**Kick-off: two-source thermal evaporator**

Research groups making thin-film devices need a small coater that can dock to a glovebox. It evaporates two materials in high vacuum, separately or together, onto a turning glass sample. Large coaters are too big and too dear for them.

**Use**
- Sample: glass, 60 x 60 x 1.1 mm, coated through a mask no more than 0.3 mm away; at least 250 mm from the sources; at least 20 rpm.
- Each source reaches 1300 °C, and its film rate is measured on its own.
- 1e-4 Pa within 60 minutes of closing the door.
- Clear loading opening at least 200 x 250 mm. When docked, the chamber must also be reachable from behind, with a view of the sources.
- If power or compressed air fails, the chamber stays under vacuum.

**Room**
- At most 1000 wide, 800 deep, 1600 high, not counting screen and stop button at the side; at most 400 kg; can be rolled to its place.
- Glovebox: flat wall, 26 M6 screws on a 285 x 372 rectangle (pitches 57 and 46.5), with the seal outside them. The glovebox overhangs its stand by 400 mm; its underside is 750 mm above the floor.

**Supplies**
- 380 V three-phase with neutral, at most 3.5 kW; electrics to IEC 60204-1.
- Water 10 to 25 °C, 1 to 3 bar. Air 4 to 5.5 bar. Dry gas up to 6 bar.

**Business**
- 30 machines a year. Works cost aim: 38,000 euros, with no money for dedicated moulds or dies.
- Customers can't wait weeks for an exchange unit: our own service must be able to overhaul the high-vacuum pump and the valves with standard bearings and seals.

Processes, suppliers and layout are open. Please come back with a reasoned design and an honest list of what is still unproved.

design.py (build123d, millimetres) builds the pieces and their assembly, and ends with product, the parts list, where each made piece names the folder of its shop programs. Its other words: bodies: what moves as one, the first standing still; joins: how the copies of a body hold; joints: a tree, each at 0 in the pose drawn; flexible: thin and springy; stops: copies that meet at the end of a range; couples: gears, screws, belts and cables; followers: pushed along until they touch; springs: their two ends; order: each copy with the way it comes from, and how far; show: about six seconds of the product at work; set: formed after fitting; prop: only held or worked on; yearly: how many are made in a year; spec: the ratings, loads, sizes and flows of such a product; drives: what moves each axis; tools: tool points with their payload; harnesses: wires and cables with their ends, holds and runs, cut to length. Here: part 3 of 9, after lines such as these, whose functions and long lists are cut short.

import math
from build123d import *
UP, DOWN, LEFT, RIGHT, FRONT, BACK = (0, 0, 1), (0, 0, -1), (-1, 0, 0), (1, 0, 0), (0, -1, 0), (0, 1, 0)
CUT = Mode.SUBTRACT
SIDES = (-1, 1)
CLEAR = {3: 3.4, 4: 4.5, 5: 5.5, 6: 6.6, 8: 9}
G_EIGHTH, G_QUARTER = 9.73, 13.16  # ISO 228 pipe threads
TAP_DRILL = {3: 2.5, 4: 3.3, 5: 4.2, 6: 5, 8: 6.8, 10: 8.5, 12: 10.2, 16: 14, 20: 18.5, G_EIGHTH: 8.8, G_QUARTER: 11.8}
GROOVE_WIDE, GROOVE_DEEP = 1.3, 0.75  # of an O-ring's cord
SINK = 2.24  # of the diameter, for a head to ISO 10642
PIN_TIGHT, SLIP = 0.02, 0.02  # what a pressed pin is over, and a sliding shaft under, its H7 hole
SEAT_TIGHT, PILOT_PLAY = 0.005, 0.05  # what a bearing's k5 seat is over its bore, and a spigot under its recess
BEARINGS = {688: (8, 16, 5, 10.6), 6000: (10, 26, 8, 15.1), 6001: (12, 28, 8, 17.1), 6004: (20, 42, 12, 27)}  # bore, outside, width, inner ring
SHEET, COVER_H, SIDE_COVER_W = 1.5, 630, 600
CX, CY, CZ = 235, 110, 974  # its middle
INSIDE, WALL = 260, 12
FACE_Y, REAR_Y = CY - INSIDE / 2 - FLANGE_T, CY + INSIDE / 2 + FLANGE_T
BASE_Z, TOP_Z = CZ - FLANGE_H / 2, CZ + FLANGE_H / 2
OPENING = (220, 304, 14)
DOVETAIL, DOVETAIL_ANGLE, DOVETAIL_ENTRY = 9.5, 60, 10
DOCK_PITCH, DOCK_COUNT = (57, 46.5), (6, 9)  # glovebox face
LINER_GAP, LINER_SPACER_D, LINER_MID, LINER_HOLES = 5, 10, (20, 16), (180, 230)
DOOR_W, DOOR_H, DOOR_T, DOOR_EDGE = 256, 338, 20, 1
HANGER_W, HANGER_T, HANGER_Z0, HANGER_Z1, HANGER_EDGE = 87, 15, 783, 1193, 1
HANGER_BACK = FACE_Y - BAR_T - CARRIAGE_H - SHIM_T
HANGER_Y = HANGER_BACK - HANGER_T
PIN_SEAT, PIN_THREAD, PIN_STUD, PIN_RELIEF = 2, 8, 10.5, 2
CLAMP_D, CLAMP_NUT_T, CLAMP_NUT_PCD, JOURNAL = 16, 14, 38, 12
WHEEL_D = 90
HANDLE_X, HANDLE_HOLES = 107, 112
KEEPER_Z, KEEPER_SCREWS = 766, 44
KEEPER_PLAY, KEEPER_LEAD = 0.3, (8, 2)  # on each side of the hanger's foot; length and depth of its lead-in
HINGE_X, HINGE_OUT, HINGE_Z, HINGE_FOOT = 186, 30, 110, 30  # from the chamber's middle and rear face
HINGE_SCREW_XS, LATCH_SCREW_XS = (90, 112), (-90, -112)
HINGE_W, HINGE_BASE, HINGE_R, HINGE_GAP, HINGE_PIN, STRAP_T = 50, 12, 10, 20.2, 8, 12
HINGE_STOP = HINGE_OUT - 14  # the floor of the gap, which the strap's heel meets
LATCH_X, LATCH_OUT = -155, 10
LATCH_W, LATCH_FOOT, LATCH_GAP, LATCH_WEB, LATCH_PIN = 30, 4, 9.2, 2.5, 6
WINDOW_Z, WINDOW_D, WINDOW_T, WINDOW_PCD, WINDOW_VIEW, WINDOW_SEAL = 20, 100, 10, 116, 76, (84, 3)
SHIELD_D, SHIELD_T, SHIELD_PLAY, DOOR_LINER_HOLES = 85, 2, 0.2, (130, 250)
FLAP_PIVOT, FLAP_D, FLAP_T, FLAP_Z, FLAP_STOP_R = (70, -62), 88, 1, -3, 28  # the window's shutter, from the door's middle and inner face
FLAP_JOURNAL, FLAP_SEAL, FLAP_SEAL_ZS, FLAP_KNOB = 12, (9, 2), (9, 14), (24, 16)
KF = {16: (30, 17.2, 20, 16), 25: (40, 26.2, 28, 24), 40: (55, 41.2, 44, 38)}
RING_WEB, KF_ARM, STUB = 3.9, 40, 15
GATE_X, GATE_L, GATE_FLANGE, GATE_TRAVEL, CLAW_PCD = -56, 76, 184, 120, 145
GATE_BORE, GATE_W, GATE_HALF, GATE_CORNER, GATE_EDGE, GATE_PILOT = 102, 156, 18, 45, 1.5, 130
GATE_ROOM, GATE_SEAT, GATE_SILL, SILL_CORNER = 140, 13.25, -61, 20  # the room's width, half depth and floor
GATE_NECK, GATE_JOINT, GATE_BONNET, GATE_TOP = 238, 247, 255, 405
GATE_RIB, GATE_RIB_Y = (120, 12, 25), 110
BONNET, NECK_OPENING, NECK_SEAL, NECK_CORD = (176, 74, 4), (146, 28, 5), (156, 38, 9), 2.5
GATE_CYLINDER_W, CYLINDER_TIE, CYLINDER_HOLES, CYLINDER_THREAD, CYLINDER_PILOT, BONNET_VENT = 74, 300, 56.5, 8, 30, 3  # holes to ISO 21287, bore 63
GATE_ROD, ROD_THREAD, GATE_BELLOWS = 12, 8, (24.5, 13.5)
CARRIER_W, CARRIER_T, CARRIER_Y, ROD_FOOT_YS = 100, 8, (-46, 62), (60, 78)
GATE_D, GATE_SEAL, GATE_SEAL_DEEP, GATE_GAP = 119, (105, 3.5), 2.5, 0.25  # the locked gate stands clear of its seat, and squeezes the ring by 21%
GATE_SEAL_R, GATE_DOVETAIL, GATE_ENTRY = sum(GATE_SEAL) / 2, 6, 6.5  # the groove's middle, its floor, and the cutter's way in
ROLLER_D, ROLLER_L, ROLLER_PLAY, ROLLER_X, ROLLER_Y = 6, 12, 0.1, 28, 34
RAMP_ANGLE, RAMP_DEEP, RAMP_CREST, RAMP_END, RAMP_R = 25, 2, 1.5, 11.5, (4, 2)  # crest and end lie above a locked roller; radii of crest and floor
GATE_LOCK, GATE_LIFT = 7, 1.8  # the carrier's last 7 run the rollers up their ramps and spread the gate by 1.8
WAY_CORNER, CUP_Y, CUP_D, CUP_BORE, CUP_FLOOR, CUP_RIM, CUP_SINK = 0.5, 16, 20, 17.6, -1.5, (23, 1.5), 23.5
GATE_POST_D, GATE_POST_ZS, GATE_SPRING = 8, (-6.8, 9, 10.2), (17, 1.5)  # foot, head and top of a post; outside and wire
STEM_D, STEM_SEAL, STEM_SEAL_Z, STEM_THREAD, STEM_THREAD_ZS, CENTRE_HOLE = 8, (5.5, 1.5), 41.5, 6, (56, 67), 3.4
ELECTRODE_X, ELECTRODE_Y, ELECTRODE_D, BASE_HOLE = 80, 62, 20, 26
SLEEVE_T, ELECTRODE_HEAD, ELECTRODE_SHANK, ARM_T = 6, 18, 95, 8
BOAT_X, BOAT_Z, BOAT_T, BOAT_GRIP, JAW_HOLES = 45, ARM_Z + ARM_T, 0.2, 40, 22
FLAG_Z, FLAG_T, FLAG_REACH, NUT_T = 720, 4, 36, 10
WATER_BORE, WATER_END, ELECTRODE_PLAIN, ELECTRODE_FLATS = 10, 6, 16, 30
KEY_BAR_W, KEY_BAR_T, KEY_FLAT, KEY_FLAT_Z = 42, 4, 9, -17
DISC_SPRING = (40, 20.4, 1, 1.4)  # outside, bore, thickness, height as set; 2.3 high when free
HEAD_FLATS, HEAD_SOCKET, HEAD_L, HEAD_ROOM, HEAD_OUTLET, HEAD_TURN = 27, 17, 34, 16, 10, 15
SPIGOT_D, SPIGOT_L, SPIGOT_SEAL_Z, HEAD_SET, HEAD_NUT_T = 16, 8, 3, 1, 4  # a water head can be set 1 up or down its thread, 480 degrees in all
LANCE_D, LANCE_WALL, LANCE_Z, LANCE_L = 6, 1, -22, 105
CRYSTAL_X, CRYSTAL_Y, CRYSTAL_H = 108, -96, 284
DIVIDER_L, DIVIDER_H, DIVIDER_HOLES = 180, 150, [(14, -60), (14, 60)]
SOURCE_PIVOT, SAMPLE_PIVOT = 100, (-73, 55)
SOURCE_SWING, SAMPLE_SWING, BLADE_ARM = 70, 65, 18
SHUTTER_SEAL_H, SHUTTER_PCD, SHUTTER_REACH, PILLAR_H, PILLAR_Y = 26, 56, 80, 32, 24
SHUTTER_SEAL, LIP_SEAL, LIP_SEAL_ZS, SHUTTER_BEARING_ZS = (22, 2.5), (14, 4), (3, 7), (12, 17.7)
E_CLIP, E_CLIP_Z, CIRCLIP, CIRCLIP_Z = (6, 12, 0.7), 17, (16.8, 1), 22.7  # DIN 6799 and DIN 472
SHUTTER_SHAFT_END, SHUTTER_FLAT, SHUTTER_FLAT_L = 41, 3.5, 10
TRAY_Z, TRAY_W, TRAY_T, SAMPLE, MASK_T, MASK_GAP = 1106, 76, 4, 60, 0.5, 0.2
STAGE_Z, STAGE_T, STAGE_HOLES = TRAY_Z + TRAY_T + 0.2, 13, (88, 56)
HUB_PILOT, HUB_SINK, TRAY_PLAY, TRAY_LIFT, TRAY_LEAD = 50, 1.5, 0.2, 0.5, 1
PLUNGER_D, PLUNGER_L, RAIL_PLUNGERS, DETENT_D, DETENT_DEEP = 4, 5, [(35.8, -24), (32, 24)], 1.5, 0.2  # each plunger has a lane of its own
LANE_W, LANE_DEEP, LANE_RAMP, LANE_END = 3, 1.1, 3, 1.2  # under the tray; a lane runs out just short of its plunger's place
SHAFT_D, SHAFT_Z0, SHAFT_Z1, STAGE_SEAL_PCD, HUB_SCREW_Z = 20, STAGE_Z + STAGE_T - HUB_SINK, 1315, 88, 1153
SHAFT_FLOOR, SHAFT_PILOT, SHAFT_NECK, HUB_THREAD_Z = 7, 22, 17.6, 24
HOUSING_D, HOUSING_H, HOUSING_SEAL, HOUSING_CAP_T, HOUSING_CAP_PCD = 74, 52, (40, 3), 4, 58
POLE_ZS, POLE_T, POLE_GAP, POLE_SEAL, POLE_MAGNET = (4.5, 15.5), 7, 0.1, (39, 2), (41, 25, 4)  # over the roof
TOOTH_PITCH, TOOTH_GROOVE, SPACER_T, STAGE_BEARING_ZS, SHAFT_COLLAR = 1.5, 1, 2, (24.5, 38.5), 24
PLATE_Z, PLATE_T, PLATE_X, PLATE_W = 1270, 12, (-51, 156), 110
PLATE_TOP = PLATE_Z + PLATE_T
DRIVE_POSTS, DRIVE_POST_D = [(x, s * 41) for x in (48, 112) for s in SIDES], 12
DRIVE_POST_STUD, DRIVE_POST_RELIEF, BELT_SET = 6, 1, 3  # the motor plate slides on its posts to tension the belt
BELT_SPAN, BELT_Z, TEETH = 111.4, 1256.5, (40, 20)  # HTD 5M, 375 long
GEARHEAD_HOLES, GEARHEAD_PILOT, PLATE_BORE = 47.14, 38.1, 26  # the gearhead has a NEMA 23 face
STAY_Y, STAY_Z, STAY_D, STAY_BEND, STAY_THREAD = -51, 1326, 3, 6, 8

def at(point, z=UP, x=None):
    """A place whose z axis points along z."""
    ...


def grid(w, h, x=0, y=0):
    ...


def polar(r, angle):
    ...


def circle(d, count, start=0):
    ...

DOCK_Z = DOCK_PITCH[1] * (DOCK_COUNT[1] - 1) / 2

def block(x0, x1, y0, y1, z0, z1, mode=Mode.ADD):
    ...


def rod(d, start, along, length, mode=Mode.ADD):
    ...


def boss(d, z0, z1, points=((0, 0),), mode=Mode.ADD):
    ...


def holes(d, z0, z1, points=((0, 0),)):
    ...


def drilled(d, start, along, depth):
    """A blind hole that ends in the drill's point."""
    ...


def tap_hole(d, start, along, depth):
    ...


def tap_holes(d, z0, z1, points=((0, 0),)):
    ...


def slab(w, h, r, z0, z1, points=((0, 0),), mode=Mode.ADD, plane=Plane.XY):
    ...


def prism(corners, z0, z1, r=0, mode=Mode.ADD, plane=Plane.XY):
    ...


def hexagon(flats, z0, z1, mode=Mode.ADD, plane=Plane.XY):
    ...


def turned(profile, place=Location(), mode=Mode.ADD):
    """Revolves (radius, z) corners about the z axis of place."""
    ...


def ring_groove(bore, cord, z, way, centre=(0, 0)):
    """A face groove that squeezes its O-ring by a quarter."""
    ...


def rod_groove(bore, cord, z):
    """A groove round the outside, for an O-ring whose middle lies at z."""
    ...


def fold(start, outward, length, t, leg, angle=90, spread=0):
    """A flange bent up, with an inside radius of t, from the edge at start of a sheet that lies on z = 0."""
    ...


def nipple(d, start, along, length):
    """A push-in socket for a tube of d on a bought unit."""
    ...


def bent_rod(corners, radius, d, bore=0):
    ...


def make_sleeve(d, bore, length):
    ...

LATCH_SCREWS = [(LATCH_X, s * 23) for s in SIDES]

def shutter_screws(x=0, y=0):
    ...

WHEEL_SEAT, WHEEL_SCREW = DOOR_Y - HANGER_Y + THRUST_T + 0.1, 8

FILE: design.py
def make_handwheel():
    rim = WHEEL_D / 2 - 5.5
    with BuildPart() as wheel:
        turned([(0, 0), (13, 0), (13, 17), (rim, 30), (rim, 35), (13, 23), (10, 26.5), (6, 28.5), (0, 29.5)])
        with BuildSketch():
            with PolarLocations(26, 3, 60):
                Ellipse(8, 18)
        extrude(amount=40, mode=CUT)
        with Locations((0, 0, 33)):
            Torus(rim, 5.5)
        holes(JOURNAL, 0, 26)
        rod(5, (0, 0, WHEEL_SCREW), BACK, 13, CUT)
    return wheel.part


def make_door_handle():
    ends = [(0, s * HANDLE_HOLES / 2) for s in SIDES]
    with BuildPart() as handle:
        slab(26, 130, 6, 0, 38)
        fillet(handle.edges().group_by(Axis.Z)[-1], 4)
        slab(92, 56, 10, -13, 13, mode=CUT, plane=Plane.YZ)
        holes(CLEAR[6], 0, 38, ends)
        holes(11, 29, 38, ends)
    return handle.part


KEEPER_LEDGE, KEEPER_H, KEEPER_FOOT, KEEPER_SINK = HANGER_Z0 - 1 - KEEPER_Z, 32, 15, 11
KEEPER_WALL, KEEPER_DEEP = FACE_Y - HANGER_BACK - KEEPER_PLAY, FACE_Y - HANGER_Y + KEEPER_PLAY
LIP_T, LIP_H, LIP_SCREWS = 6, 26, [(s * KEEPER_SCREWS / 2, 9) for s in SIDES]


def lead_in(face, way):
    """The wedge (x, z) that leads the hanger in from the left, along the face at that height."""
    (length, deep), end = KEEPER_LEAD, -HANGER_W / 2
    return [(end + length, face), (end, face + way * deep), (end, face)]


def make_keeper():
    """Its wall and its lip prop the hanger's foot against both the pull and the push of the clamp screw."""
    fixings = [(s * DOCK_PITCH[0] / 2, CZ - DOCK_Z - KEEPER_Z) for s in SIDES]
    with BuildPart() as keeper:
        block(-HANGER_W / 2, HANGER_W / 2, 0, KEEPER_LEDGE, 0, KEEPER_DEEP)
        block(-HANGER_W / 2, HANGER_W / 2, 0, KEEPER_H, 0, KEEPER_WALL)
        prism(lead_in(KEEPER_WALL, -1), -KEEPER_H, -KEEPER_LEDGE, mode=CUT, plane=Plane.XZ)
        holes(CLEAR[6], 0, KEEPER_FOOT, fixings)
        holes(KEEPER_SINK, KEEPER_FOOT, KEEPER_WALL, fixings)
        tap_holes(5, KEEPER_DEEP, KEEPER_DEEP - 14, LIP_SCREWS)
    return keeper.part


def make_keeper_lip():
    with BuildPart() as lip:
        slab(HANGER_W, LIP_H, 1.5, 0, LIP_T, [(0, LIP_H / 2)])
        prism(lead_in(0, 1), -LIP_H, -KEEPER_LEDGE, mode=CUT, plane=Plane.XZ)
        holes(CLEAR[5], 0, LIP_T, LIP_SCREWS)
    return lip.part


# Rear door; its pieces have their y downward
STRAP_SCREWS = [(x, s * HINGE_Z) for s in SIDES for x in HINGE_SCREW_XS] + [(x, 0) for x in LATCH_SCREW_XS]
WINDOW_AT, SHIELD_SEAT = (0, -WINDOW_Z), SHIELD_D + 2 * SHIELD_PLAY
WINDOW_SCREWS = [(x, y - WINDOW_Z) for x, y in circle(WINDOW_PCD, 6)]
FLAP_ARM = Vector(WINDOW_AT) - Vector(FLAP_PIVOT)
FLAP_SWING = 2 * FLAP_ARM.get_angle(Vector(LEFT))  # it rises as far over the level of its pivot as it hangs under it
FLAP_STOP_TURN = FLAP_SWING / 2 + math.degrees(math.asin((BLADE_ARM + LINER_SPACER_D) / 2 / FLAP_STOP_R))
FLAP_STOPS = [tuple(Vector(FLAP_PIVOT) + polar(FLAP_STOP_R, 180 + s * FLAP_STOP_TURN))[:2] for s in SIDES]


def make_rear_door():
    r = FLAP_JOURNAL / 2
    with BuildPart() as door:
        slab(DOOR_W, DOOR_H, 3, 0, DOOR_T)
        chamfer(door.edges().group_by(Axis.Z)[-1], DOOR_EDGE)
        holes(WINDOW_VIEW, 0, DOOR_T, [WINDOW_AT])
        holes(SHIELD_SEAT, 0, SHIELD_T + SHIELD_PLAY, [WINDOW_AT])
        ring_groove(*WINDOW_SEAL, DOOR_T, -1, WINDOW_AT)
        tap_holes(5, DOOR_T, DOOR_T - 12, WINDOW_SCREWS)
        tap_holes(6, DOOR_T, DOOR_T - 12, STRAP_SCREWS)
        tap_holes(4, 0, 9, grid(*DOOR_LINER_HOLES) + FLAP_STOPS)
        turned([(0, 0), (r, 0), (r, DOOR_T - 0.6), (r + 0.6, DOOR_T), (0, DOOR_T)], Pos(*FLAP_PIVOT), CUT)  # H7, with a lead-in for the spindle's O-rings
    return door.part


def make_door_liner():
    """Catches stray film, and keeps the window's shield glass in its seat."""
    with BuildPart() as liner:
        slab(OPENING[0] - 20, OPENING[1] - 20, 10, 0, 1)
        holes(WINDOW_VIEW, 0, 1, [WINDOW_AT])
        holes(CLEAR[4], 0, 1, grid(*DOOR_LINER_HOLES) + FLAP_STOPS)
        holes(FLAP_JOURNAL + 4, 0, 1, [FLAP_PIVOT])
    return liner.part


def make_window_shutter():
    """Keeps the film off the window between looks. It weighs 0.04 N m on its spindle, whose two O-rings hold 0.15."""
    return shutter_blade(FLAP_ARM.length, FLAP_D, FLAP_T)


def make_window_spindle():
    """Knob, journal and the seat of the shutter's hub in one; air pressure keeps the knob on the door."""
    r, seat, knob = (FLAP_JOURNAL - PILOT_PLAY) / 2, (SHUTTER_SHAFT - PILOT_PLAY) / 2, FLAP_KNOB[0] / 2
    end, shoulder, top = FLAP_Z - HUB_L + SHEET, FLAP_Z + SHEET, DOOR_T + FLAP_KNOB[1]
    with BuildPart() as spindle:
        turned([(0, end), (seat - 0.5, end), (seat, end + 0.5), (seat, shoulder), (r - 0.5, shoulder), (r, shoulder + 0.5), (r, DOOR_T), (knob - 1, DOOR_T), (knob, DOOR_T + 1), (knob, top - 1), (knob - 1, top), (0, top)])
        for z in FLAP_SEAL_ZS:
            rod_groove(*FLAP_SEAL, z)
        block(SHUTTER_FLAT, r, -r, r, end, end + SHUTTER_FLAT_L, CUT)
    return spindle.part


def make_window_ring():
    r = WINDOW_D / 2 + 0.3
    with BuildPart() as ring:
        turned([(r, 0), (65, 0), (65, 15), (64, 16), (42, 16), (40, 14), (40, WINDOW_T + 1), (r, WINDOW_T + 1)])
        holes(CLEAR[5], 0, 16, circle(WINDOW_PCD, 6))
    return ring.part


def make_hinge_block():
    r, half = HINGE_R, HINGE_W / 2
    with BuildPart() as hinge:
        block(-HINGE_FOOT - 12, r, -half, half, 0, HINGE_BASE)
        block(-r, r, -half, half, HINGE_BASE, HINGE_OUT)
        rod(2 * r, (0, -half, HINGE_OUT), BACK, HINGE_W)
        block(-r, r, -HINGE_GAP / 2, HINGE_GAP / 2, HINGE_STOP, HINGE_OUT + 2 * r, CUT)
        rod(HINGE_PIN, (0, -half, HINGE_OUT), BACK, HINGE_W, CUT)  # H7
        holes(CLEAR[6], 0, HINGE_BASE, [(-HINGE_FOOT, s * 17.5) for s in SIDES])
    return hinge.part


STRAP_EYE, STRAP_SINK = HINGE_PIN + 0.2, 11  # the play lets the door settle flat on its seal


def make_hinge_strap():
    eye, length, heel, slant = HINGE_OUT - DOOR_T, HINGE_X + 10 - HINGE_SCREW_XS[0], 15.8, 38
    spread, fixings = math.degrees(math.acos(eye / heel)), [(x - HINGE_X, 0) for x in HINGE_SCREW_XS]
    with BuildPart() as strap:
        with BuildSketch(Plane.XZ.shift_origin((0, 0, HINGE_OUT))):
            Circle(eye)
            Rectangle(length, 2 * eye, align=(Align.MAX, Align.CENTER))
            Polygon((0, 0), polar(eye, slant - spread), polar(heel, slant), polar(eye, slant + spread), align=None)  # the heel stops the door
        extrude(amount=HINGE_GAP / 2 - 0.1, both=True)
        rod(STRAP_EYE, (0, -HINGE_W / 2, HINGE_OUT), BACK, HINGE_W, CUT)
        holes(CLEAR[6], DOOR_T, HINGE_OUT + eye, fixings)
        holes(STRAP_SINK, DOOR_T + STRAP_T, HINGE_OUT + eye, fixings)
    return strap.part


def make_latch_block():
    with BuildPart() as latch:
        slab(18, 60, 2, 0, LATCH_FOOT)
        slab(18, LATCH_W, 0, LATCH_FOOT, 18)
        slab(18, LATCH_GAP, 0, LATCH_WEB, 18, mode=CUT)
        rod(LATCH_PIN, (0, -LATCH_W / 2, LATCH_OUT), BACK, LATCH_W, CUT)  # H7
        holes(CLEAR[6], 0, LATCH_FOOT, [(0, y) for _, y in LATCH_SCREWS])
    return latch.part


def make_latch_fork():
    x0, x1 = -11, LATCH_SCREW_XS[0] + 10 - LATCH_X
    with BuildPart() as fork:
        with BuildSketch():
            with Locations(((x0 + x1) / 2, 0)):
                RectangleRounded(x1 - x0, 26, 3)
            with Locations((x0, 0)):
                SlotCenterToCenter(-2 * x0, 9, mode=CUT)
        extrude(amount=STRAP_T)
        holes(CLEAR[6], 0, STRAP_T, [(x - LATCH_X, 0) for x in LATCH_SCREW_XS])
    return fork.part


def make_swing_bolt():
    with BuildPart() as bolt:
        rod(14, (0, -4.5, 0), BACK, 9)
        boss(8, 4, 36)
        rod(6.1, (0, -4.5, 0), BACK, 9, CUT)
    return bolt.part


def make_star_knob():
    with BuildPart() as knob:
        boss(40, 13, 26)
        holes(12, 13, 26, circle(44, 7))
        boss(18, 0, 13)
        holes(8, 0, 26)
    return knob.part


# Sources
def make_electrode():
    r, end, top = ELECTRODE_D / 2, -ELECTRODE_SHANK, ELECTRODE_HEAD
    spigot, shoulder = (SPIGOT_D - 2 * PILOT_PLAY) / 2, end + SPIGOT_L
    with BuildPart() as post:
        turned([(0, end), (spigot - 0.5, end), (spigot, end + 0.5), (spigot, shoulder), (r - 1, shoulder), (r, shoulder + 1), (r, 0), (17, 0), (17, top - 0.5), (16.5, top), (0, top)])
        rod_groove(*HEAD_SEAL, end + SPIGOT_SEAL_Z)
        drilled(WATER_BORE, (0, 0, end), UP, ELECTRODE_SHANK - WATER_END)
        tap_holes(8, top, top - 14)
        for s in SIDES:
            block(s * ELECTRODE_FLATS / 2, s * 17, -17, 17, top / 2, top, CUT)  # a spanner holds it while the nut is drawn up
        block(KEY_FLAT, r, -r, r, end, KEY_FLAT_Z, CUT)
    return post.part


POST_SEAL, SLEEVE_SEAL, HEAD_SEAL = (21, 2.5), (29, 2.5), (13, 2)  # O-rings: bore, cord


def make_insulating_sleeve():
    r, spigot = ELECTRODE_D / 2 + 0.1, BASE_HOLE / 2 - 0.1
    seat, floor = POST_SEAL[0] / 2 + POST_SEAL[1] + 0.3, SLEEVE_T - GROOVE_DEEP * POST_SEAL[1]
    with BuildPart() as sleeve:
        turned([(r, 0.5 - WALL), (spigot - 0.5, 0.5 - WALL), (spigot, 1.5 - WALL), (spigot, 0), (20, 0), (20, SLEEVE_T), (seat, SLEEVE_T), (seat, floor), (r, floor)])
        ring_groove(*SLEEVE_SEAL, 0, 1)
    return sleeve.part


def make_insulating_bar():
    """Backs the nuts of two electrodes, and keeps both from turning by the flats on their shanks."""
    with BuildPart() as bar:
        with BuildSketch():
            SlotCenterToCenter(2 * ELECTRODE_X, KEY_BAR_W)
            with GridLocations(2 * ELECTRODE_X, 0, 2, 1):
                Circle(ELECTRODE_D / 2 + 0.1, mode=CUT)
                with Locations((KEY_FLAT + PILOT_PLAY, 0)):
                    Rectangle(2, ELECTRODE_D, align=(Align.MIN, Align.CENTER))
        extrude(amount=KEY_BAR_T)
    return bar.part


def make_disc_spring():
    """As set it presses with 1 kN, 2.9 MPa on the PTFE sleeve, and keeps 0.85 kN after 0.3 of creep."""
    outside, bore, t, h = DISC_SPRING
    with BuildPart() as spring:
        turned([(bore / 2, 0), (bore / 2 + 1, 0), (outside / 2, h - t), (outside / 2, h), (outside / 2 - 1, h), (bore / 2, t)])
    return spring.part


def make_cable_flag():
    with BuildPart() as flag:
        slab(FLAG_REACH + 30, 34, 6, 0, FLAG_T, [(FLAG_REACH / 2 - 2, 0)])
        holes(ELECTRODE_D + 0.5, 0, FLAG_T)
        holes(CLEAR[8], 0, FLAG_T, [(FLAG_REACH, 0)])
    return flag.part


HEAD_FLOOR, LANCE_SEAT = SPIGOT_L - HEAD_SET, LANCE_D + 0.1
HEAD_RELIEF = HEAD_FLOOR + 3
HEAD_BORE = [(SPIGOT_D / 2 + 0.55, HEAD_FLOOR), (SPIGOT_D / 2, HEAD_FLOOR - 1.5), (SPIGOT_D / 2, -HEAD_SET - 0.5)]  # with a lead-in for the O-ring


def make_water_head():
    """Water rises in the lance and returns round it. The head seals on the electrode's spigot at any angle: it is screwed on, aimed, and locked by its nut."""
    r, floor = ELECTRODE_D / 2, HEAD_BORE[-1][1]
    with BuildPart() as head:
        with BuildSketch(Plane.XY.offset(-HEAD_L)):
            RegularPolygon(HEAD_FLATS / 2, 6, major_radius=False)
        extrude(amount=HEAD_L + HEAD_SOCKET)
        turned([(0, HEAD_SOCKET), (r, HEAD_SOCKET), (r, HEAD_RELIEF), (r + 0.25, HEAD_RELIEF), (r + 0.25, HEAD_FLOOR), *HEAD_BORE, (0, floor)], mode=CUT)
        drilled(WATER_BORE, (0, 0, 0), DOWN, HEAD_ROOM)
        holes(LANCE_SEAT, -HEAD_L, 0)
        tap_holes(G_EIGHTH, -HEAD_L, 7.5 - HEAD_L)
        rod(TAP_DRILL[G_EIGHTH], (0, HEAD_FLATS / 2, -HEAD_OUTLET), FRONT, HEAD_FLATS / 2, CUT)
        rod(G_EIGHTH, (0, HEAD_FLATS / 2, -HEAD_OUTLET), FRONT, 7.5, CUT)
    return head.part


def make_lance():
    return make_sleeve(LANCE_D, LANCE_D - 2 * LANCE_WALL, LANCE_L)


JAW_SCREWS = [(BOAT_X - ELECTRODE_X + s * JAW_HOLES / 2, BOAT_GRIP - ELECTRODE_Y) for s in SIDES]


def make_source_arm():
    with BuildPart() as arm:
        prism([(-55, -29), (-8, -29), (16, -10), (16, 16), (-14, 16), (-55, -13)], -ARM_T / 2, ARM_T / 2, r=3)
        holes(CLEAR[8], -ARM_T, ARM_T)
        holes(5, -ARM_T, ARM_T, JAW_SCREWS)
    return arm.part

def make_boat_jaw():
    with BuildPart() as jaw:
        slab(JAW_HOLES + 14, 14, 2, 0, 5)
        holes(CLEAR[5], 0, 5, [(s * JAW_HOLES / 2, 0) for s in SIDES])
    return jaw.part


def make_boat():
    """Its middle reaches 1500 C at about 160 A and 1.3 V."""
    with BuildPart() as boat:
        slab(15, 90, 0, 0, BOAT_T)
        for inset, mode in ((0, Mode.ADD), (BOAT_T, CUT)):
            with BuildSketch(Plane.XY.offset(inset)):
                RectangleRounded(12 - 2 * inset, 26 - 2 * inset, 4)
            extrude(amount=-3, taper=35, mode=mode)
    return boat.part


def make_divider():
    """High enough to hide each boat from the other's crystal, low enough for both to see the whole sample."""
    with BuildPart() as divider:
        block(1.5 * SHEET, 22, -DIVIDER_L / 2, DIVIDER_L / 2, 0, SHEET)
        fold((1.5 * SHEET, 0), LEFT, DIVIDER_L, SHEET, DIVIDER_H - 2 * SHEET)
        holes(CLEAR[4], 0, SHEET, DIVIDER_HOLES)
    return divider.part


CRYSTAL_TUBES, CRYSTAL_SOCKET = [(4, -6), (4, 6)], at((-7.5, 0, -42), DOWN)
COUPLER_L, COUPLER_Z, COUPLER_GRIP = 30, -94, 11.5  # the couplers hang below the SMA plug, which leaves room for its nut and spanner
CRYSTAL_JACKS = (at((13, 0, 16)), at((13, 0, CRYSTAL_H - 9), DOWN))  # for the lead in the vacuum


def make_crystal_feedthrough():
    with BuildPart() as bolt:
        boss(25.4, -28, 0)
        boss(40, 0, 8)
        ring_groove(*SLEEVE_SEAL, 0, 1)
        boss(6, COUPLER_Z + COUPLER_L - COUPLER_GRIP, 40, CRYSTAL_TUBES)
        for x, y in CRYSTAL_TUBES:
            for z in (40, 48, 56):
                hexagon(10, z, z + 6, plane=Plane((x, y, 0)))  # tube unions
        boss(8, 40, 62, CRYSTAL_TUBES)
        rod(8, CRYSTAL_SOCKET.position, UP, 14)  # coaxial socket
        rod(5, CRYSTAL_JACKS[0].position, DOWN, 8)
        holes(3, COUPLER_Z, 62, CRYSTAL_TUBES)
        holes(5, 52, 62, CRYSTAL_TUBES)
    return bolt.part


def make_tube_coupler():
    with BuildPart() as coupler:
        boss(10.5, 0, COUPLER_L)
        holes(4, 0, COUPLER_L)
        for z in (0, COUPLER_L - 12):
            holes(6, z, z + 12)
    return coupler.part


def make_crystal_head():
    with BuildPart() as head:
        for x, y in CRYSTAL_TUBES:
            bent_rod([(x, y, 52), (x, y, CRYSTAL_H), (26, y, CRYSTAL_H)], 10, 5, 3)
        boss(28, CRYSTAL_H - 6, CRYSTAL_H + 6, [(34, 0)])
        holes(20, CRYSTAL_H - 2, CRYSTAL_H + 3, [(34, 0)])  # water room
        for _, y in CRYSTAL_TUBES:
            rod(3, (18, y, CRYSTAL_H), RIGHT, 12, CUT)
        holes(14.2, CRYSTAL_H - 6, CRYSTAL_H - 4.5, [(34, 0)])  # crystal seat
        block(10, 22, -3, 3, CRYSTAL_H - 3, CRYSTAL_H + 3)
        rod(5, CRYSTAL_JACKS[1].position, UP, 6)
    return head.part


def make_crystal_cap():
    """Its thin skirt is pushed over the head by hand."""
    grip, skirt = (28 - PIN_TIGHT) / 2, 14.3
    with BuildPart() as cap:
        turned([(4, 1.2), (7, 1.2), (7, 0), (grip, 0), (grip, 2.5), (skirt, 3), (skirt, -1), (6, -1)])
    return cap.part


# Shutter drives: z = 0 is the chamber's outer face
ACTUATOR_Z = SHUTTER_SEAL_H + PILLAR_H
PILLARS = [(0, s * PILLAR_Y) for s in SIDES]
COUPLING_SCREW_ZS = (35, 49)
SHUTTER_SHAFT, BLADE_HOLE, BLADE_OUT = 8, 12, SHUTTER_REACH + 6 + SHEET
HUB_L = BLADE_OUT - SHUTTER_REACH + SHUTTER_FLAT_L


def make_shutter_housing():
    (groove, t), seat = CIRCLIP, BEARINGS[688][1]
    with BuildPart() as housing:
        boss(70, 0, SHUTTER_SEAL_H)
        chamfer(housing.edges().group_by(Axis.Z)[-1], 1)
        holes(SHUTTER_SHAFT + 1, 0, SHUTTER_SEAL_H)
        holes(LIP_SEAL[0], LIP_SEAL_ZS[0], SHUTTER_SEAL_H)
        holes(seat, SHUTTER_BEARING_ZS[0], SHUTTER_SEAL_H)
        holes(groove, CIRCLIP_Z, CIRCLIP_Z + t + 0.1)
        chamfer(housing.edges().group_by(Axis.Z)[-1].sort_by(SortBy.RADIUS)[0], 0.5)
        ring_groove(*SHUTTER_SEAL, 0, 1)
        holes(CLEAR[5], 0, SHUTTER_SEAL_H, shutter_screws())
        holes(10, 19, SHUTTER_SEAL_H, shutter_screws())
        tap_holes(4, SHUTTER_SEAL_H, SHUTTER_SEAL_H - 11, PILLARS)
    return housing.part


def make_lip_seal():
    """Its lip points to the air, which presses it on the shaft."""
    r, h, lip = LIP_SEAL[0] / 2, LIP_SEAL[1], SHUTTER_SHAFT / 2 - 0.2
    with BuildPart() as seal:
        turned([(lip + 0.7, 0), (r, 0), (r, h), (r - 1, h), (r - 1, 1), (lip + 1.4, 1), (lip + 1.1, h - 0.4), (lip + 0.4, h - 0.4), (lip, h - 1)])
    return seal.part


SHUTTER_FLAT_ZS = (-SHUTTER_REACH, SHUTTER_SHAFT_END - SHUTTER_FLAT_L)


def make_shutter_shaft():
    r, groove, top = SHUTTER_SHAFT / 2, E_CLIP[0] / 2, E_CLIP_Z + E_CLIP[2] + 0.05
    with BuildPart() as shaft:
        boss(SHUTTER_SHAFT - SLIP, -SHUTTER_REACH, SHUTTER_SHAFT_END)
        chamfer(shaft.edges().filter_by(GeomType.CIRCLE), 0.5)
        boss(SHUTTER_SHAFT + SEAT_TIGHT, SHUTTER_BEARING_ZS[0], CIRCLIP_Z)
        turned([(groove, E_CLIP_Z), (r + 1, E_CLIP_Z), (r + 1, top), (groove, top)], mode=CUT)
        for z in SHUTTER_FLAT_ZS:
            block(SHUTTER_FLAT, r, -r, r, z, z + SHUTTER_FLAT_L, CUT)
    return shaft.part


def make_shutter_coupling():
    with BuildPart() as coupling:
        turned([(4, 30), (10, 30), (10, 40), (8, 40), (8, 44), (10, 44), (10, 54), (3, 54), (3, 42), (4, 42)])
        for z in COUPLING_SCREW_ZS:
            rod(4, (0, 0, z), RIGHT, 10, CUT)
    return coupling.part


def make_shutter_actuator():
    z = ACTUATOR_Z
    with BuildPart() as body:
        slab(38, 2 * PILLAR_Y + 10, 5, z, z + 4)
        turned([(0, z + 4), (18, z + 4), (18, z + 28), (20, z + 28), (20, z + 48), (19, z + 48), (19, z + 60), (15, z + 62), (17.5, z + 64), (17.5, z + 74), (0, z + 74)])
        holes(6.1, z, z + 8)
        holes(20.1, z + 7.95, z + 26.05)
        holes(CLEAR[4], z, z + 4, PILLARS)
        for up in (10, 21):
            nipple(4, (-16, 0, z + up), LEFT, 18)
    return body.part


def make_actuator_shaft():
    with BuildPart() as shaft:
        boss(6, 43, ACTUATOR_Z + 8)
        boss(20, ACTUATOR_Z + 8, ACTUATOR_Z + 26)
        block(2.5, 3, -3, 3, 43, 54, CUT)
    return shaft.part


def make_shutter_hub():
    r, pilot, end = SHUTTER_SHAFT / 2, BLADE_HOLE / 2 - 0.1, SHUTTER_REACH - BLADE_OUT
    with BuildPart() as hub:
        turned([(r, end), (pilot, end), (pilot, end + SHEET), (9, end + SHEET), (9, 9.5), (8.5, 10), (r, 10)])
        rod(4, (0, 0, 5), RIGHT, 9, CUT)
    return hub.part


def shutter_blade(reach, d, t=SHEET):
    with BuildPart() as blade:
        with BuildSketch():
            Circle(12)
            Rectangle(reach, BLADE_ARM, align=(Align.MIN, Align.CENTER))
            with Locations((reach, 0)):
                Circle(d / 2)
            Circle(BLADE_HOLE / 2, mode=CUT)
        extrude(amount=t)
    return blade.part


def make_source_shutter():
    return shutter_blade(SOURCE_PIVOT - BOAT_X, 56)


def make_sample_shutter():
    return shutter_blade(math.hypot(*SAMPLE_PIVOT), 92)


# Stage. Its shaft enters through magnetic fluid, which a ring magnet holds between two poles and the shaft's teeth; the fluid is not drawn
HOUSING_BORE, STAGE_BEARING_T = BEARINGS[6004][1:3]
STAGE_BEARING_TOP = STAGE_BEARING_ZS[1] + STAGE_BEARING_T
CAP_SCREWS = circle(HOUSING_CAP_PCD, 4, 45)


def make_stage_housing():
    r, bore, clear = HOUSING_D / 2, HOUSING_BORE / 2, SHAFT_D / 2 + 1
    with BuildPart() as housing:
        turned([(clear, 0), (50, 0), (50, 10), (r, 10), (r, HOUSING_H), (bore + 1, HOUSING_H), (bore, HOUSING_H - 2), (bore, POLE_ZS[0]), (clear, POLE_ZS[0])])
        ring_groove(*HOUSING_SEAL, 0, 1)
        holes(CLEAR[5], 0, 10, circle(STAGE_SEAL_PCD, 6))
        tap_holes(4, HOUSING_H, HOUSING_H - 10, CAP_SCREWS)
    return housing.part


def make_bearing_cap():
    r, spigot, race, clear, top = HOUSING_D / 2, (HOUSING_BORE - PILOT_PLAY) / 2, HOUSING_BORE / 2 - 3, SHAFT_D / 2 + 0.5, HOUSING_H + HOUSING_CAP_T
    with BuildPart() as cap:
        turned([(clear, HOUSING_H), (race, HOUSING_H), (race, STAGE_BEARING_TOP), (spigot, STAGE_BEARING_TOP), (spigot, HOUSING_H), (r, HOUSING_H), (r, top - 1), (r - 1, top), (clear, top)])
        with Locations(*[(x, y, top) for x, y in CAP_SCREWS]):
            CounterSinkHole(CLEAR[4] / 2, SINK * 4 / 2, counter_sink_angle=90)
    return cap.part


def make_pole_piece():
    with BuildPart() as pole:
        boss(HOUSING_BORE - SLIP, 0, POLE_T)
        holes(SHAFT_D + 2 * POLE_GAP, 0, POLE_T)
        rod_groove(*POLE_SEAL, POLE_T / 2)
    return pole.part


def make_bearing_spacer():
    return make_sleeve(HOUSING_BORE - 0.1, HOUSING_BORE - 6, SPACER_T)


HUB_Z, HUB_BORE, UNION_THREAD = STAGE_Z + STAGE_T, 11, 12
TOOTH_GROOVE_ZS = [z + (POLE_T - TOOTH_GROOVE) / 2 + (k - 1.5) * TOOTH_PITCH for z in POLE_ZS for k in range(4)]
STAGE_SCREW_ZS, STAGE_FLAT, STAGE_FLAT_L = (BELT_Z, PLATE_TOP + 26), 9.5, 8
NECK_ZS = [HUB_SCREW_Z - TOP_Z + s * STAGE_FLAT_L / 2 for s in SIDES]  # the thread runs out here, and the holder's set screw bears


def make_stage_shaft():
    """Its water bore is blind, so that no seal parts water from vacuum; the holder is screwed on its cooled end."""
    z0, z1, r = SHAFT_Z0 - TOP_Z, SHAFT_Z1 - TOP_Z, SHAFT_D / 2
    with BuildPart() as shaft:
        boss(SHAFT_D - SLIP, z0, z1)
        chamfer(shaft.edges().filter_by(GeomType.CIRCLE), 1)
        boss(SHAFT_D + SEAT_TIGHT, STAGE_BEARING_ZS[0], STAGE_BEARING_TOP)
        boss(SHAFT_COLLAR, STAGE_BEARING_ZS[1] - SPACER_T, STAGE_BEARING_ZS[1])
        for z in TOOTH_GROOVE_ZS:
            turned([(r - TOOTH_GROOVE, z), (r, z), (r, z + TOOTH_GROOVE), (r - TOOTH_GROOVE, z + TOOTH_GROOVE)], mode=CUT)
        drilled(HUB_BORE, (0, 0, z1), DOWN, z1 - z0 - SHAFT_FLOOR)
        turned([(0, z0), (CENTRE_HOLE / 2, z0), (0, z0 + CENTRE_HOLE / 2)], mode=CUT)
        turned([(SHAFT_NECK / 2, NECK_ZS[0]), (r, NECK_ZS[0]), (r, NECK_ZS[1]), (SHAFT_NECK / 2, NECK_ZS[1])], mode=CUT)
        drilled(TAP_DRILL[G_QUARTER], (0, 0, z1), DOWN, SHAFT_PILOT)
        holes(G_QUARTER, z1, z1 - UNION_THREAD)
        for z in STAGE_SCREW_ZS:
            block(STAGE_FLAT, r, -r, r, z - TOP_Z - STAGE_FLAT_L / 2, z - TOP_Z + STAGE_FLAT_L / 2, CUT)
    return shaft.part


def make_stage_hub():
    r, pilot = SHAFT_D / 2, HUB_PILOT / 2 - PILOT_PLAY
    with BuildPart() as hub:
        turned([(r, -HUB_SINK), (pilot, -HUB_SINK), (pilot, 0), (28, 0), (28, 4), (17, 4), (17, 37.5), (16.5, 38), (r + 0.5, 38), (r, 37.5)])
        rod(5, (0, 0, HUB_SCREW_Z - HUB_Z), RIGHT, 17, CUT)
    return hub.part


TRAY_STOP, PLUNGERS = (0, TRAY_W / 2 + 1.5), [(s * x, s * y) for s in SIDES for x, y in RAIL_PLUNGERS]
PLUNGER_Z = -TRAY_LIFT - DETENT_DEEP
STAGE_VENTS = [(0, 0), (SHAFT_D / 2, 0)]  # under the shaft's end and its thread


def make_stage_plate():
    with BuildPart() as plate:
        slab(100, 88, 8, 0, STAGE_T)
        chamfer(plate.edges().group_by(Axis.Z)[0], TRAY_LEAD)
        holes(HUB_PILOT, STAGE_T - HUB_SINK, STAGE_T)
        holes(CLEAR[4], 0, STAGE_T, grid(*STAGE_HOLES))
        holes(3, 0, STAGE_T, [TRAY_STOP])
        holes(2, 0, STAGE_T, STAGE_VENTS)
    return plate.part


def make_tray_rail():
    foot, top = PLUNGER_Z - PLUNGER_L, STAGE_Z - TRAY_Z
    with BuildPart() as rail:
        block(28.5, 50, -36, 36, foot, -TRAY_LIFT)
        block((TRAY_W + TRAY_PLAY) / 2, 50, -36, 36, -TRAY_LIFT, top)
        holes(4, foot, top, grid(*STAGE_HOLES)[2:])
        holes(PLUNGER_D, foot, top, RAIL_PLUNGERS)
    return rail.part


SAMPLE_T, BACKING_T = 1.1, 1
SAMPLE_SEAT = round(STAGE_Z - TRAY_Z - BACKING_T - SAMPLE_T, 1)  # the sample lies sunk in the tray; only the copper on its back stands proud and meets the cooled plate
MASK_SEAT = SAMPLE_SEAT - MASK_GAP - MASK_T


def make_tray():
    """Slides in on its rails, 0.5 clear of the plate, while the plungers run free in their lanes; the lanes' ends lift it over the last 4."""
    with BuildPart() as tray:
        with BuildSketch() as plan:
            Rectangle(TRAY_W, TRAY_W)
            with Locations((0, -TRAY_W / 2)):
                Rectangle(24, 30)  # grip
            fillet(plan.vertices(), 4)
        extrude(amount=TRAY_T)
        for z, inward in ((0, 1), (TRAY_T, -1)):
            prism([(TRAY_W / 2 - TRAY_LEAD, z), (TRAY_W / 2, z), (TRAY_W / 2, z + inward * TRAY_LEAD)], -TRAY_W / 2, TRAY_W / 2, mode=CUT, plane=Plane.YZ)
        slab(53, 53, 3, 0, TRAY_T, mode=CUT)
        slab(57.2, 57.2, 3, MASK_SEAT, TRAY_T, mode=CUT)
        slab(SAMPLE + 0.4, SAMPLE + 0.4, 0, SAMPLE_SEAT, TRAY_T, mode=CUT)
        holes(5, SAMPLE_SEAT, TRAY_T, grid(SAMPLE - 1.5, SAMPLE - 1.5))
        ramp = Vector(0, LANE_RAMP, LANE_DEEP)
        with BuildSketch() as lanes:
            with Locations(*[(x, y + LANE_END + TRAY_W / 2) for x, y in PLUNGERS]):
                SlotOverall(TRAY_W, LANE_W, rotation=90)
        extrude(lanes.sketch, ramp.length, dir=ramp.normalized(), mode=CUT)
        holes(DETENT_D, 0, TRAY_T, PLUNGERS[:1])
    return tray.part


def make_mask():
    with BuildPart() as mask:
        slab(57, 57, 3, 0, MASK_T)
        holes(14, 0, MASK_T, [(17 * i, 17 * k) for i in (-1, 0, 1) for k in (-1, 0, 1)])
    return mask.part


def make_sample():
    with BuildPart() as sample:
        slab(SAMPLE, SAMPLE, 0, 0, SAMPLE_T)
    return sample.part


def make_backing_plate():
    with BuildPart() as plate:
        slab(SAMPLE, SAMPLE, 2, 0, BACKING_T)
    return plate.part


def make_ball_plunger():
    """Four lift the tray off its rails and press the sample toward the plate with 16 N, each 0.3 into its travel of 1; the first is set higher, as a detent."""
    with BuildPart() as plunger:
        boss(PLUNGER_D + PIN_TIGHT, -PLUNGER_L, 0)
        with Locations((0, 0, -PLUNGER_Z - 1.5)):
            Sphere(1.5)
    return plunger.part


def stud_end(length, relief=PIN_RELIEF):
    """Corners of an M6 stud with its relief, from the tip to the shoulder on z = 0."""
    core = 2.3
    return [(0, -length), (core, -length), (3, 0.7 - length), (3, -relief), (core, -relief), (core, 0)]


def make_drive_post():
    length, r = PLATE_Z - TOP_Z, DRIVE_POST_D / 2
    with BuildPart() as post:
        turned(stud_end(DRIVE_POST_STUD, DRIVE_POST_RELIEF) + [(r, 0), (r, length - 0.5), (r - 0.5, length), (0, length)])
        tap_holes(6, length, length - 12)
    return post.part


def make_motor_plate():
    x0, x1 = PLATE_X
    with BuildPart() as plate:
        slab(x1 - x0, PLATE_W, 6, 0, PLATE_T, [((x0 + x1) / 2, 0)])
        holes(PLATE_BORE, 0, PLATE_T)
        holes(GEARHEAD_PILOT, 0, PLATE_T, [(BELT_SPAN, 0)])
        with BuildSketch():
            with Locations(*DRIVE_POSTS):
                SlotCenterToCenter(BELT_SET, CLEAR[6])
        extrude(amount=PLATE_T, mode=CUT)
        holes(4, 0, PLATE_T, grid(GEARHEAD_HOLES, GEARHEAD_HOLES, BELT_SPAN))
        holes(STAY_D + PILOT_PLAY, 0, PLATE_T, [(0, STAY_Y)])
        for s in SIDES:
            tap_hole(3, (s * 6.5, -PLATE_W / 2, 5), BACK, 8)
    return plate.part


def pulley_radius(teeth):
    return teeth * 5 / (2 * math.pi) - 0.57


def make_pulley(teeth, bore):
    r = pulley_radius(teeth)
    with BuildPart() as pulley:
        boss(2 * r, -8, 8)
        holes(3.2, -8, 8, circle(2 * r - 1, teeth, 180 / teeth))
        for s in SIDES:
            boss(2 * r + 5, s * 8, s * 9.5)
        holes(bore, -10, 10)
        rod(5, (0, 0, 0), RIGHT, r + 1, CUT)
    return pulley.part


def make_belt():
    big, small = (pulley_radius(n) for n in TEETH)
    angle = math.degrees(math.acos((big - small) / BELT_SPAN))
    with BuildPart() as belt:
        for back, mode in ((1.8, Mode.ADD), (0, CUT)):
            (ax, ay), (bx, by) = polar(big + back, angle), polar(small + back, angle)
            with BuildSketch():
                with BuildLine():
                    ThreePointArc((ax, ay), (-big - back, 0), (ax, -ay))
                    Line((ax, -ay), (BELT_SPAN + bx, -by))
                    ThreePointArc((BELT_SPAN + bx, -by), (BELT_SPAN + small + back, 0), (BELT_SPAN + bx, by))
                    Line((BELT_SPAN + bx, by), (ax, ay))
                make_face()
            extrude(amount=7.5, both=True, mode=mode)
    return belt.part


def make_gearhead():
    with BuildPart() as gearhead:
        slab(58, 58, 4, 0, 5)
        boss(GEARHEAD_PILOT - SLIP, -3, 0)
        boss(50, 5, 36)
        slab(57, 57, 5, 36, 48)
        rod(9, (-5, -28.5, 42), BACK, 5, CUT)  # for the key of the motor's clamp
        holes(CLEAR[4], 0, 5, grid(GEARHEAD_HOLES, GEARHEAD_HOLES))
        holes(12.1, -3, 8)
        holes(36.1, 7.95, 24.05)
    return gearhead.part


def make_gearhead_shaft():
    end = BELT_Z - 9.5 - PLATE_TOP
    with BuildPart() as shaft:
        boss(12, end, 8)
        boss(36, 8, 24)
        block(5.5, 6, -6, 6, end, end + 18, CUT)
    return shaft.part


def make_stage_motor():
    with BuildPart() as motor:
        slab(56, 56, 0, 48, 92)
        chamfer(motor.edges().filter_by(Axis.Z), 4)
        chamfer(motor.edges().group_by(Axis.Z)[-1], 1)
        holes(6, 89, 92, grid(42, 42))
    return motor.part


MAGNET_TURN, MAGNET_SEAT = 237, 12.1


def make_index_disc():
    with BuildPart() as disc:
        turned([(SHAFT_D / 2, 1), (48, 1), (48, 18), (47, 19), (25, 19), (25, 32), (24, 33), (SHAFT_D / 2, 33)])
        rod(5, (0, 0, 26), RIGHT, 25, CUT)
        rod(MAGNET_SEAT, (*polar(44, MAGNET_TURN), 10), (*polar(1, MAGNET_TURN), 0), 5, CUT)
    return disc.part


def make_union_rotor():
    with BuildPart() as rotor:
        boss(G_QUARTER, -10, 0)
        hexagon(36, 0, 6)
        boss(18, 6, 14)
        holes(9, -10, 14)
    return rotor.part


def make_union_body():
    with BuildPart() as body:
        turned([(9.05, 6.1), (18, 6.1), (20, 9), (20, 26), (17, 29), (17, 36), (3, 36), (3, 24), (9.05, 24)])
        nipple(6, (-17, 0, 19), LEFT, 14)
        rod(4, (0, 0, 19), LEFT, 28, CUT)
        rod(STAY_D, (0, -20, STAY_Z - SHAFT_Z1), BACK, STAY_THREAD, CUT)
    return body.part


def make_union_cap():
    """The inlet elbow with the lance that reaches down the shaft."""
    end = SHAFT_Z0 + SHAFT_FLOOR + 3 - SHAFT_Z1
    with BuildPart() as cap:
        slab(28, 22, 5, 36, 53)
        boss(6, end, 36)
        nipple(6, (-13, 0, 44), LEFT, 17)
        holes(4, end, 46)
        rod(3.5, (0, 0, 44), LEFT, 26, CUT)
    return cap.part


STAY_LEGS = (STAY_Z - PLATE_Z, -STAY_Y - 14)


def make_union_stay():
    """Screwed into the union; its foot only stands in the motor plate, so that it puts no load on the union's bearing."""
    rise, reach = STAY_LEGS
    with BuildPart() as stay:
        bent_rod([(0, 0, 0), (0, 0, rise), (0, reach, rise)], STAY_BEND, STAY_D)
    return stay.part


def make_home_sensor():
    with BuildPart() as sensor:
        slab(21, 28, 1.5, 0, 10, [(0, -10)])
        holes(CLEAR[3], 0, 10, [(s * 6.5, 0) for s in SIDES])
    return sensor.part


def make_sensor_plug():
    with BuildPart() as plug:
        slab(11, 17, 2, 1, 9, [(0, -32.5)])
    return plug.part


# Vacuum line
def make_kf_ring(size):
    lip = (KF[size][1] - 0.2) / 2
    with BuildPart() as ring:
        boss(2 * lip, -4, 4)
        boss(2 * lip + 1, -RING_WEB / 2, RING_WEB / 2)
        holes(KF[size][3], -4, 4)
    return ring.part


def make_iso_ring():
    with BuildPart() as ring:
        boss(101.7, -4, 4)
        boss(107, -RING_WEB / 2, RING_WEB / 2)
        holes(99, -4, 4)
    return ring.part


def make_kf_clamp(size, side):
    """The half on that side of y = 0: the hinge at -x; the half at -y carries the bolt and its wing nut."""
    rim, bore = KF[size][0] / 2, KF[size][2] / 2 + 1.5
    r, slope = rim + 7, math.tan(math.radians(15))
    with BuildPart() as clamp:
        boss(2 * r, -8, 8)
        chamfer(clamp.edges().filter_by(GeomType.CIRCLE), 2.5)
        slab(16, 18, 2, -5, 5, [(r + 2, 0)])
        boss(12, -5, 5, [(-r - 1, 0)])
        block(-2 * r, 2 * r, 0, -side * 2 * r, -8, 8, CUT)
        rod(5, (r + 5, 12, 0), FRONT, 54, CUT if side > 0 else Mode.ADD)
        if side < 0:
            rod(9, (r + 5, -8, 0), FRONT, 22)
            prism([(r + 1, -24), (r + 9, -24), (r + 17, -33), (r + 14, -39), (r + 5, -29), (r - 4, -39), (r - 7, -33)], -1.5, 1.5)
        inner, outer = 4.97 + slope * (rim - bore), 4.97 - 2 * slope
        turned([(0, -8), (bore, -8), (bore, -inner), (rim + 2, -outer), (rim + 2, outer), (bore, inner), (bore, 8), (0, 8)], mode=CUT)
    return clamp.part


CLAW_H = 22.9


def make_claw():
    """Its bolt stands at the origin, the ISO-K flange lies toward -x. It bears on heel and toe only: the toe takes 4.5 of the bolt's 12 kN."""
    with BuildPart() as claw:
        prism([(-14, 13.9), (-10.9, 13.9), (-10.9, 16.2), (-6.7, 16.2), (-6.7, 0.8), (6, 0.8), (6, 0), (9, 0), (9, CLAW_H - 3), (6.5, CLAW_H), (-14, CLAW_H)], -10, 10, plane=Plane.XZ)
        holes(8.6, 0, CLAW_H)
    return claw.part


# The gate valve, shut and locked. Its gate seals toward the turbo pump, at -z; the trolley's wheels bear on the other wall.
CLAW_BOLTS = circle(CLAW_PCD, 8, 22.5)  # ISO-F100
UPRIGHT = Plane(origin=(0, 0, 0), x_dir=RIGHT, z_dir=BACK)
NECK_SCREWS, CYLINDER_SCREWS = grid(GATE_W, CYLINDER_HOLES), grid(CYLINDER_HOLES, CYLINDER_HOLES)
ROLLERS, CUPS = grid(2 * ROLLER_X, 2 * ROLLER_Y), [(0, s * CUP_Y) for s in SIDES]
ROLLER_POCKET = (ROLLER_L + 2 * ROLLER_PLAY, ROLLER_D + ROLLER_PLAY, 0.2)
AXLE_Z = GATE_SEAT - BEARINGS[6000][1] / 2  # unlocked, the wheels have 0.5 of play in the room


def trough(w, floor, r, z0, z1, mode=Mode.ADD):
    """The gate body's outline, from a round-cornered floor up to the neck."""
    with BuildSketch(Plane.XY.offset(z0)) as outline:
        with Locations((0, floor)):
            Rectangle(w, GATE_NECK - floor, align=(Align.CENTER, Align.MIN))
        fillet(outline.vertices().group_by(Axis.Y)[0], r)
    extrude(outline.sketch, z1 - z0, mode=mode)


def make_gate_body():
    """One of two like halves. Halves, flanges, ribs and neck are brazed in one heat, which fills the joints and leaves the room its width."""
    with BuildPart() as body:
        trough(GATE_W, -GATE_W / 2, GATE_CORNER, 0, GATE_HALF)
        chamfer(body.edges().group_by(Axis.Z)[-1], GATE_EDGE)
        trough(GATE_ROOM, GATE_SILL, SILL_CORNER, 0, GATE_SEAT, CUT)
        holes(GATE_BORE, 0, GATE_HALF)
        holes(GATE_PILOT, GATE_HALF - 1, GATE_HALF)
    return body.part


def make_gate_flange():
    bore, pilot, r, back = GATE_BORE / 2, GATE_PILOT / 2 - PILOT_PLAY, GATE_FLANGE / 2, GATE_HALF + 1
    with BuildPart() as flange:
        turned([(bore, GATE_HALF - 1), (pilot, GATE_HALF - 1), (pilot, back), (r, back), (r, GATE_L / 2), (bore, GATE_L / 2)])
        holes(8, back, GATE_L / 2, CLAW_BOLTS)
    return flange.part


def make_gate_rib():
    with BuildPart() as rib:
        Box(*GATE_RIB)
    return rib.part


def make_gate_neck():
    t, (w, h, r), wide = GATE_JOINT - GATE_NECK, NECK_SEAL, GROOVE_WIDE * NECK_CORD
    with BuildPart() as neck:
        slab(*BONNET, 0, t)
        slab(w + wide, h + wide, r + wide / 2, t - GROOVE_DEEP * NECK_CORD, t, mode=CUT)
        slab(w - wide, h - wide, r - wide / 2, 0, t)
        slab(*NECK_OPENING, 0, t, mode=CUT)
        holes(CLEAR[6], 0, t, NECK_SCREWS)
        holes(CLEAR[CYLINDER_THREAD], 0, t, CYLINDER_SCREWS)
    return neck.part


def make_gate_bonnet():
    t = GATE_BONNET - GATE_JOINT
    with BuildPart() as bonnet:
        slab(*BONNET, 0, t)
        holes(GATE_BELLOWS[1], 0, t)
        holes(CYLINDER_PILOT, t - BONNET_VENT, t)
        block(-BONNET[0] / 2, 0, -BONNET_VENT / 2, BONNET_VENT / 2, t - BONNET_VENT, t, CUT)  # the bellows breathes here
        holes(6, 0, t, NECK_SCREWS)
        holes(CLEAR[CYLINDER_THREAD], 0, t, CYLINDER_SCREWS)
    return bonnet.part


def make_gate_bellows():
    return make_sleeve(*GATE_BELLOWS, GATE_JOINT - ROD_FOOT_YS[1])


def make_rod_foot():
    y0, y1 = ROD_FOOT_YS
    with BuildPart() as foot:
        boss(GATE_BELLOWS[0], y0, y1)
        tap_holes(ROD_THREAD, y1, y1 - 10)
        block(-CARRIER_W, CARRIER_W, -CARRIER_T / 2, CARRIER_T / 2, y0, CARRIER_Y[1], CUT)
    return foot.part


def make_roller_carrier():
    (y0, y1), half = CARRIER_Y, CARRIER_T / 2
    with BuildPart() as carrier:
        slab(CARRIER_W, y1 - y0, 12, -half, half, [(0, (y0 + y1) / 2)])
        slab(CUP_D + 1, 2 * CUP_Y + CUP_D + GATE_LOCK, 9, -half, half, [(0, -GATE_LOCK / 2)], CUT)  # its ends take the cups along
        slab(*ROLLER_POCKET, -half, half, ROLLERS, CUT)
    return carrier.part


def make_lock_roller():
    """Seal, springs and 1 bar on the gate load each of the four pairs with 550 N: 1.1 GPa between the rollers, 1.0 on a ramp's crest."""
    with BuildPart() as roller:
        Cylinder(ROLLER_D / 2, ROLLER_L, rotation=(0, 90, 0))
        chamfer(roller.edges().filter_by(GeomType.CIRCLE), 0.3)
    return roller.part


def ramp_section(y):
    """The groove across the gate's back for the rollers that stand at y when it is locked."""
    crest, end, back = y + RAMP_CREST, y + RAMP_END, -ROLLER_D
    foot, floor = crest + RAMP_DEEP / math.tan(math.radians(RAMP_ANGLE)), back - RAMP_DEEP
    with BuildSketch(Plane.YZ, mode=Mode.PRIVATE) as section:
        Polygon((y, back + 1), (y, back), (crest, back), (foot, floor), (end - RAMP_DEEP, floor), (end + 1, back + 1), align=None)
        fillet(section.vertices().sort_by_distance((crest, back, 0))[0], RAMP_R[0])
        fillet(section.vertices().group_by(Axis.Y)[0], RAMP_R[1])
    return section.sketch


def make_gate():
    face, r, floor = GATE_GAP - GATE_SEAT, GATE_SEAL_R, GATE_DOVETAIL / 2
    deep, mouth = face + GATE_SEAL_DEEP, floor - GATE_SEAL_DEEP / math.tan(math.radians(DOVETAIL_ANGLE))
    with BuildPart() as gate:
        boss(GATE_D, face, -ROLLER_D)
        turned([(r - mouth, face), (r + mouth, face), (r + floor, deep), (r - floor, deep)], mode=CUT)
        holes(GATE_ENTRY, face, deep, [(r, 0)])  # the dovetail cutter's way in, which also vents the groove
        for s in SIDES:
            extrude(ramp_section(s * ROLLER_Y), GATE_D / 2, both=True, mode=CUT)
        holes(GATE_POST_D, -ROLLER_D, GATE_POST_ZS[0], CUPS)
        tap_holes(3, GATE_POST_ZS[0], GATE_POST_ZS[0] - 3.8, CUPS)
    return gate.part
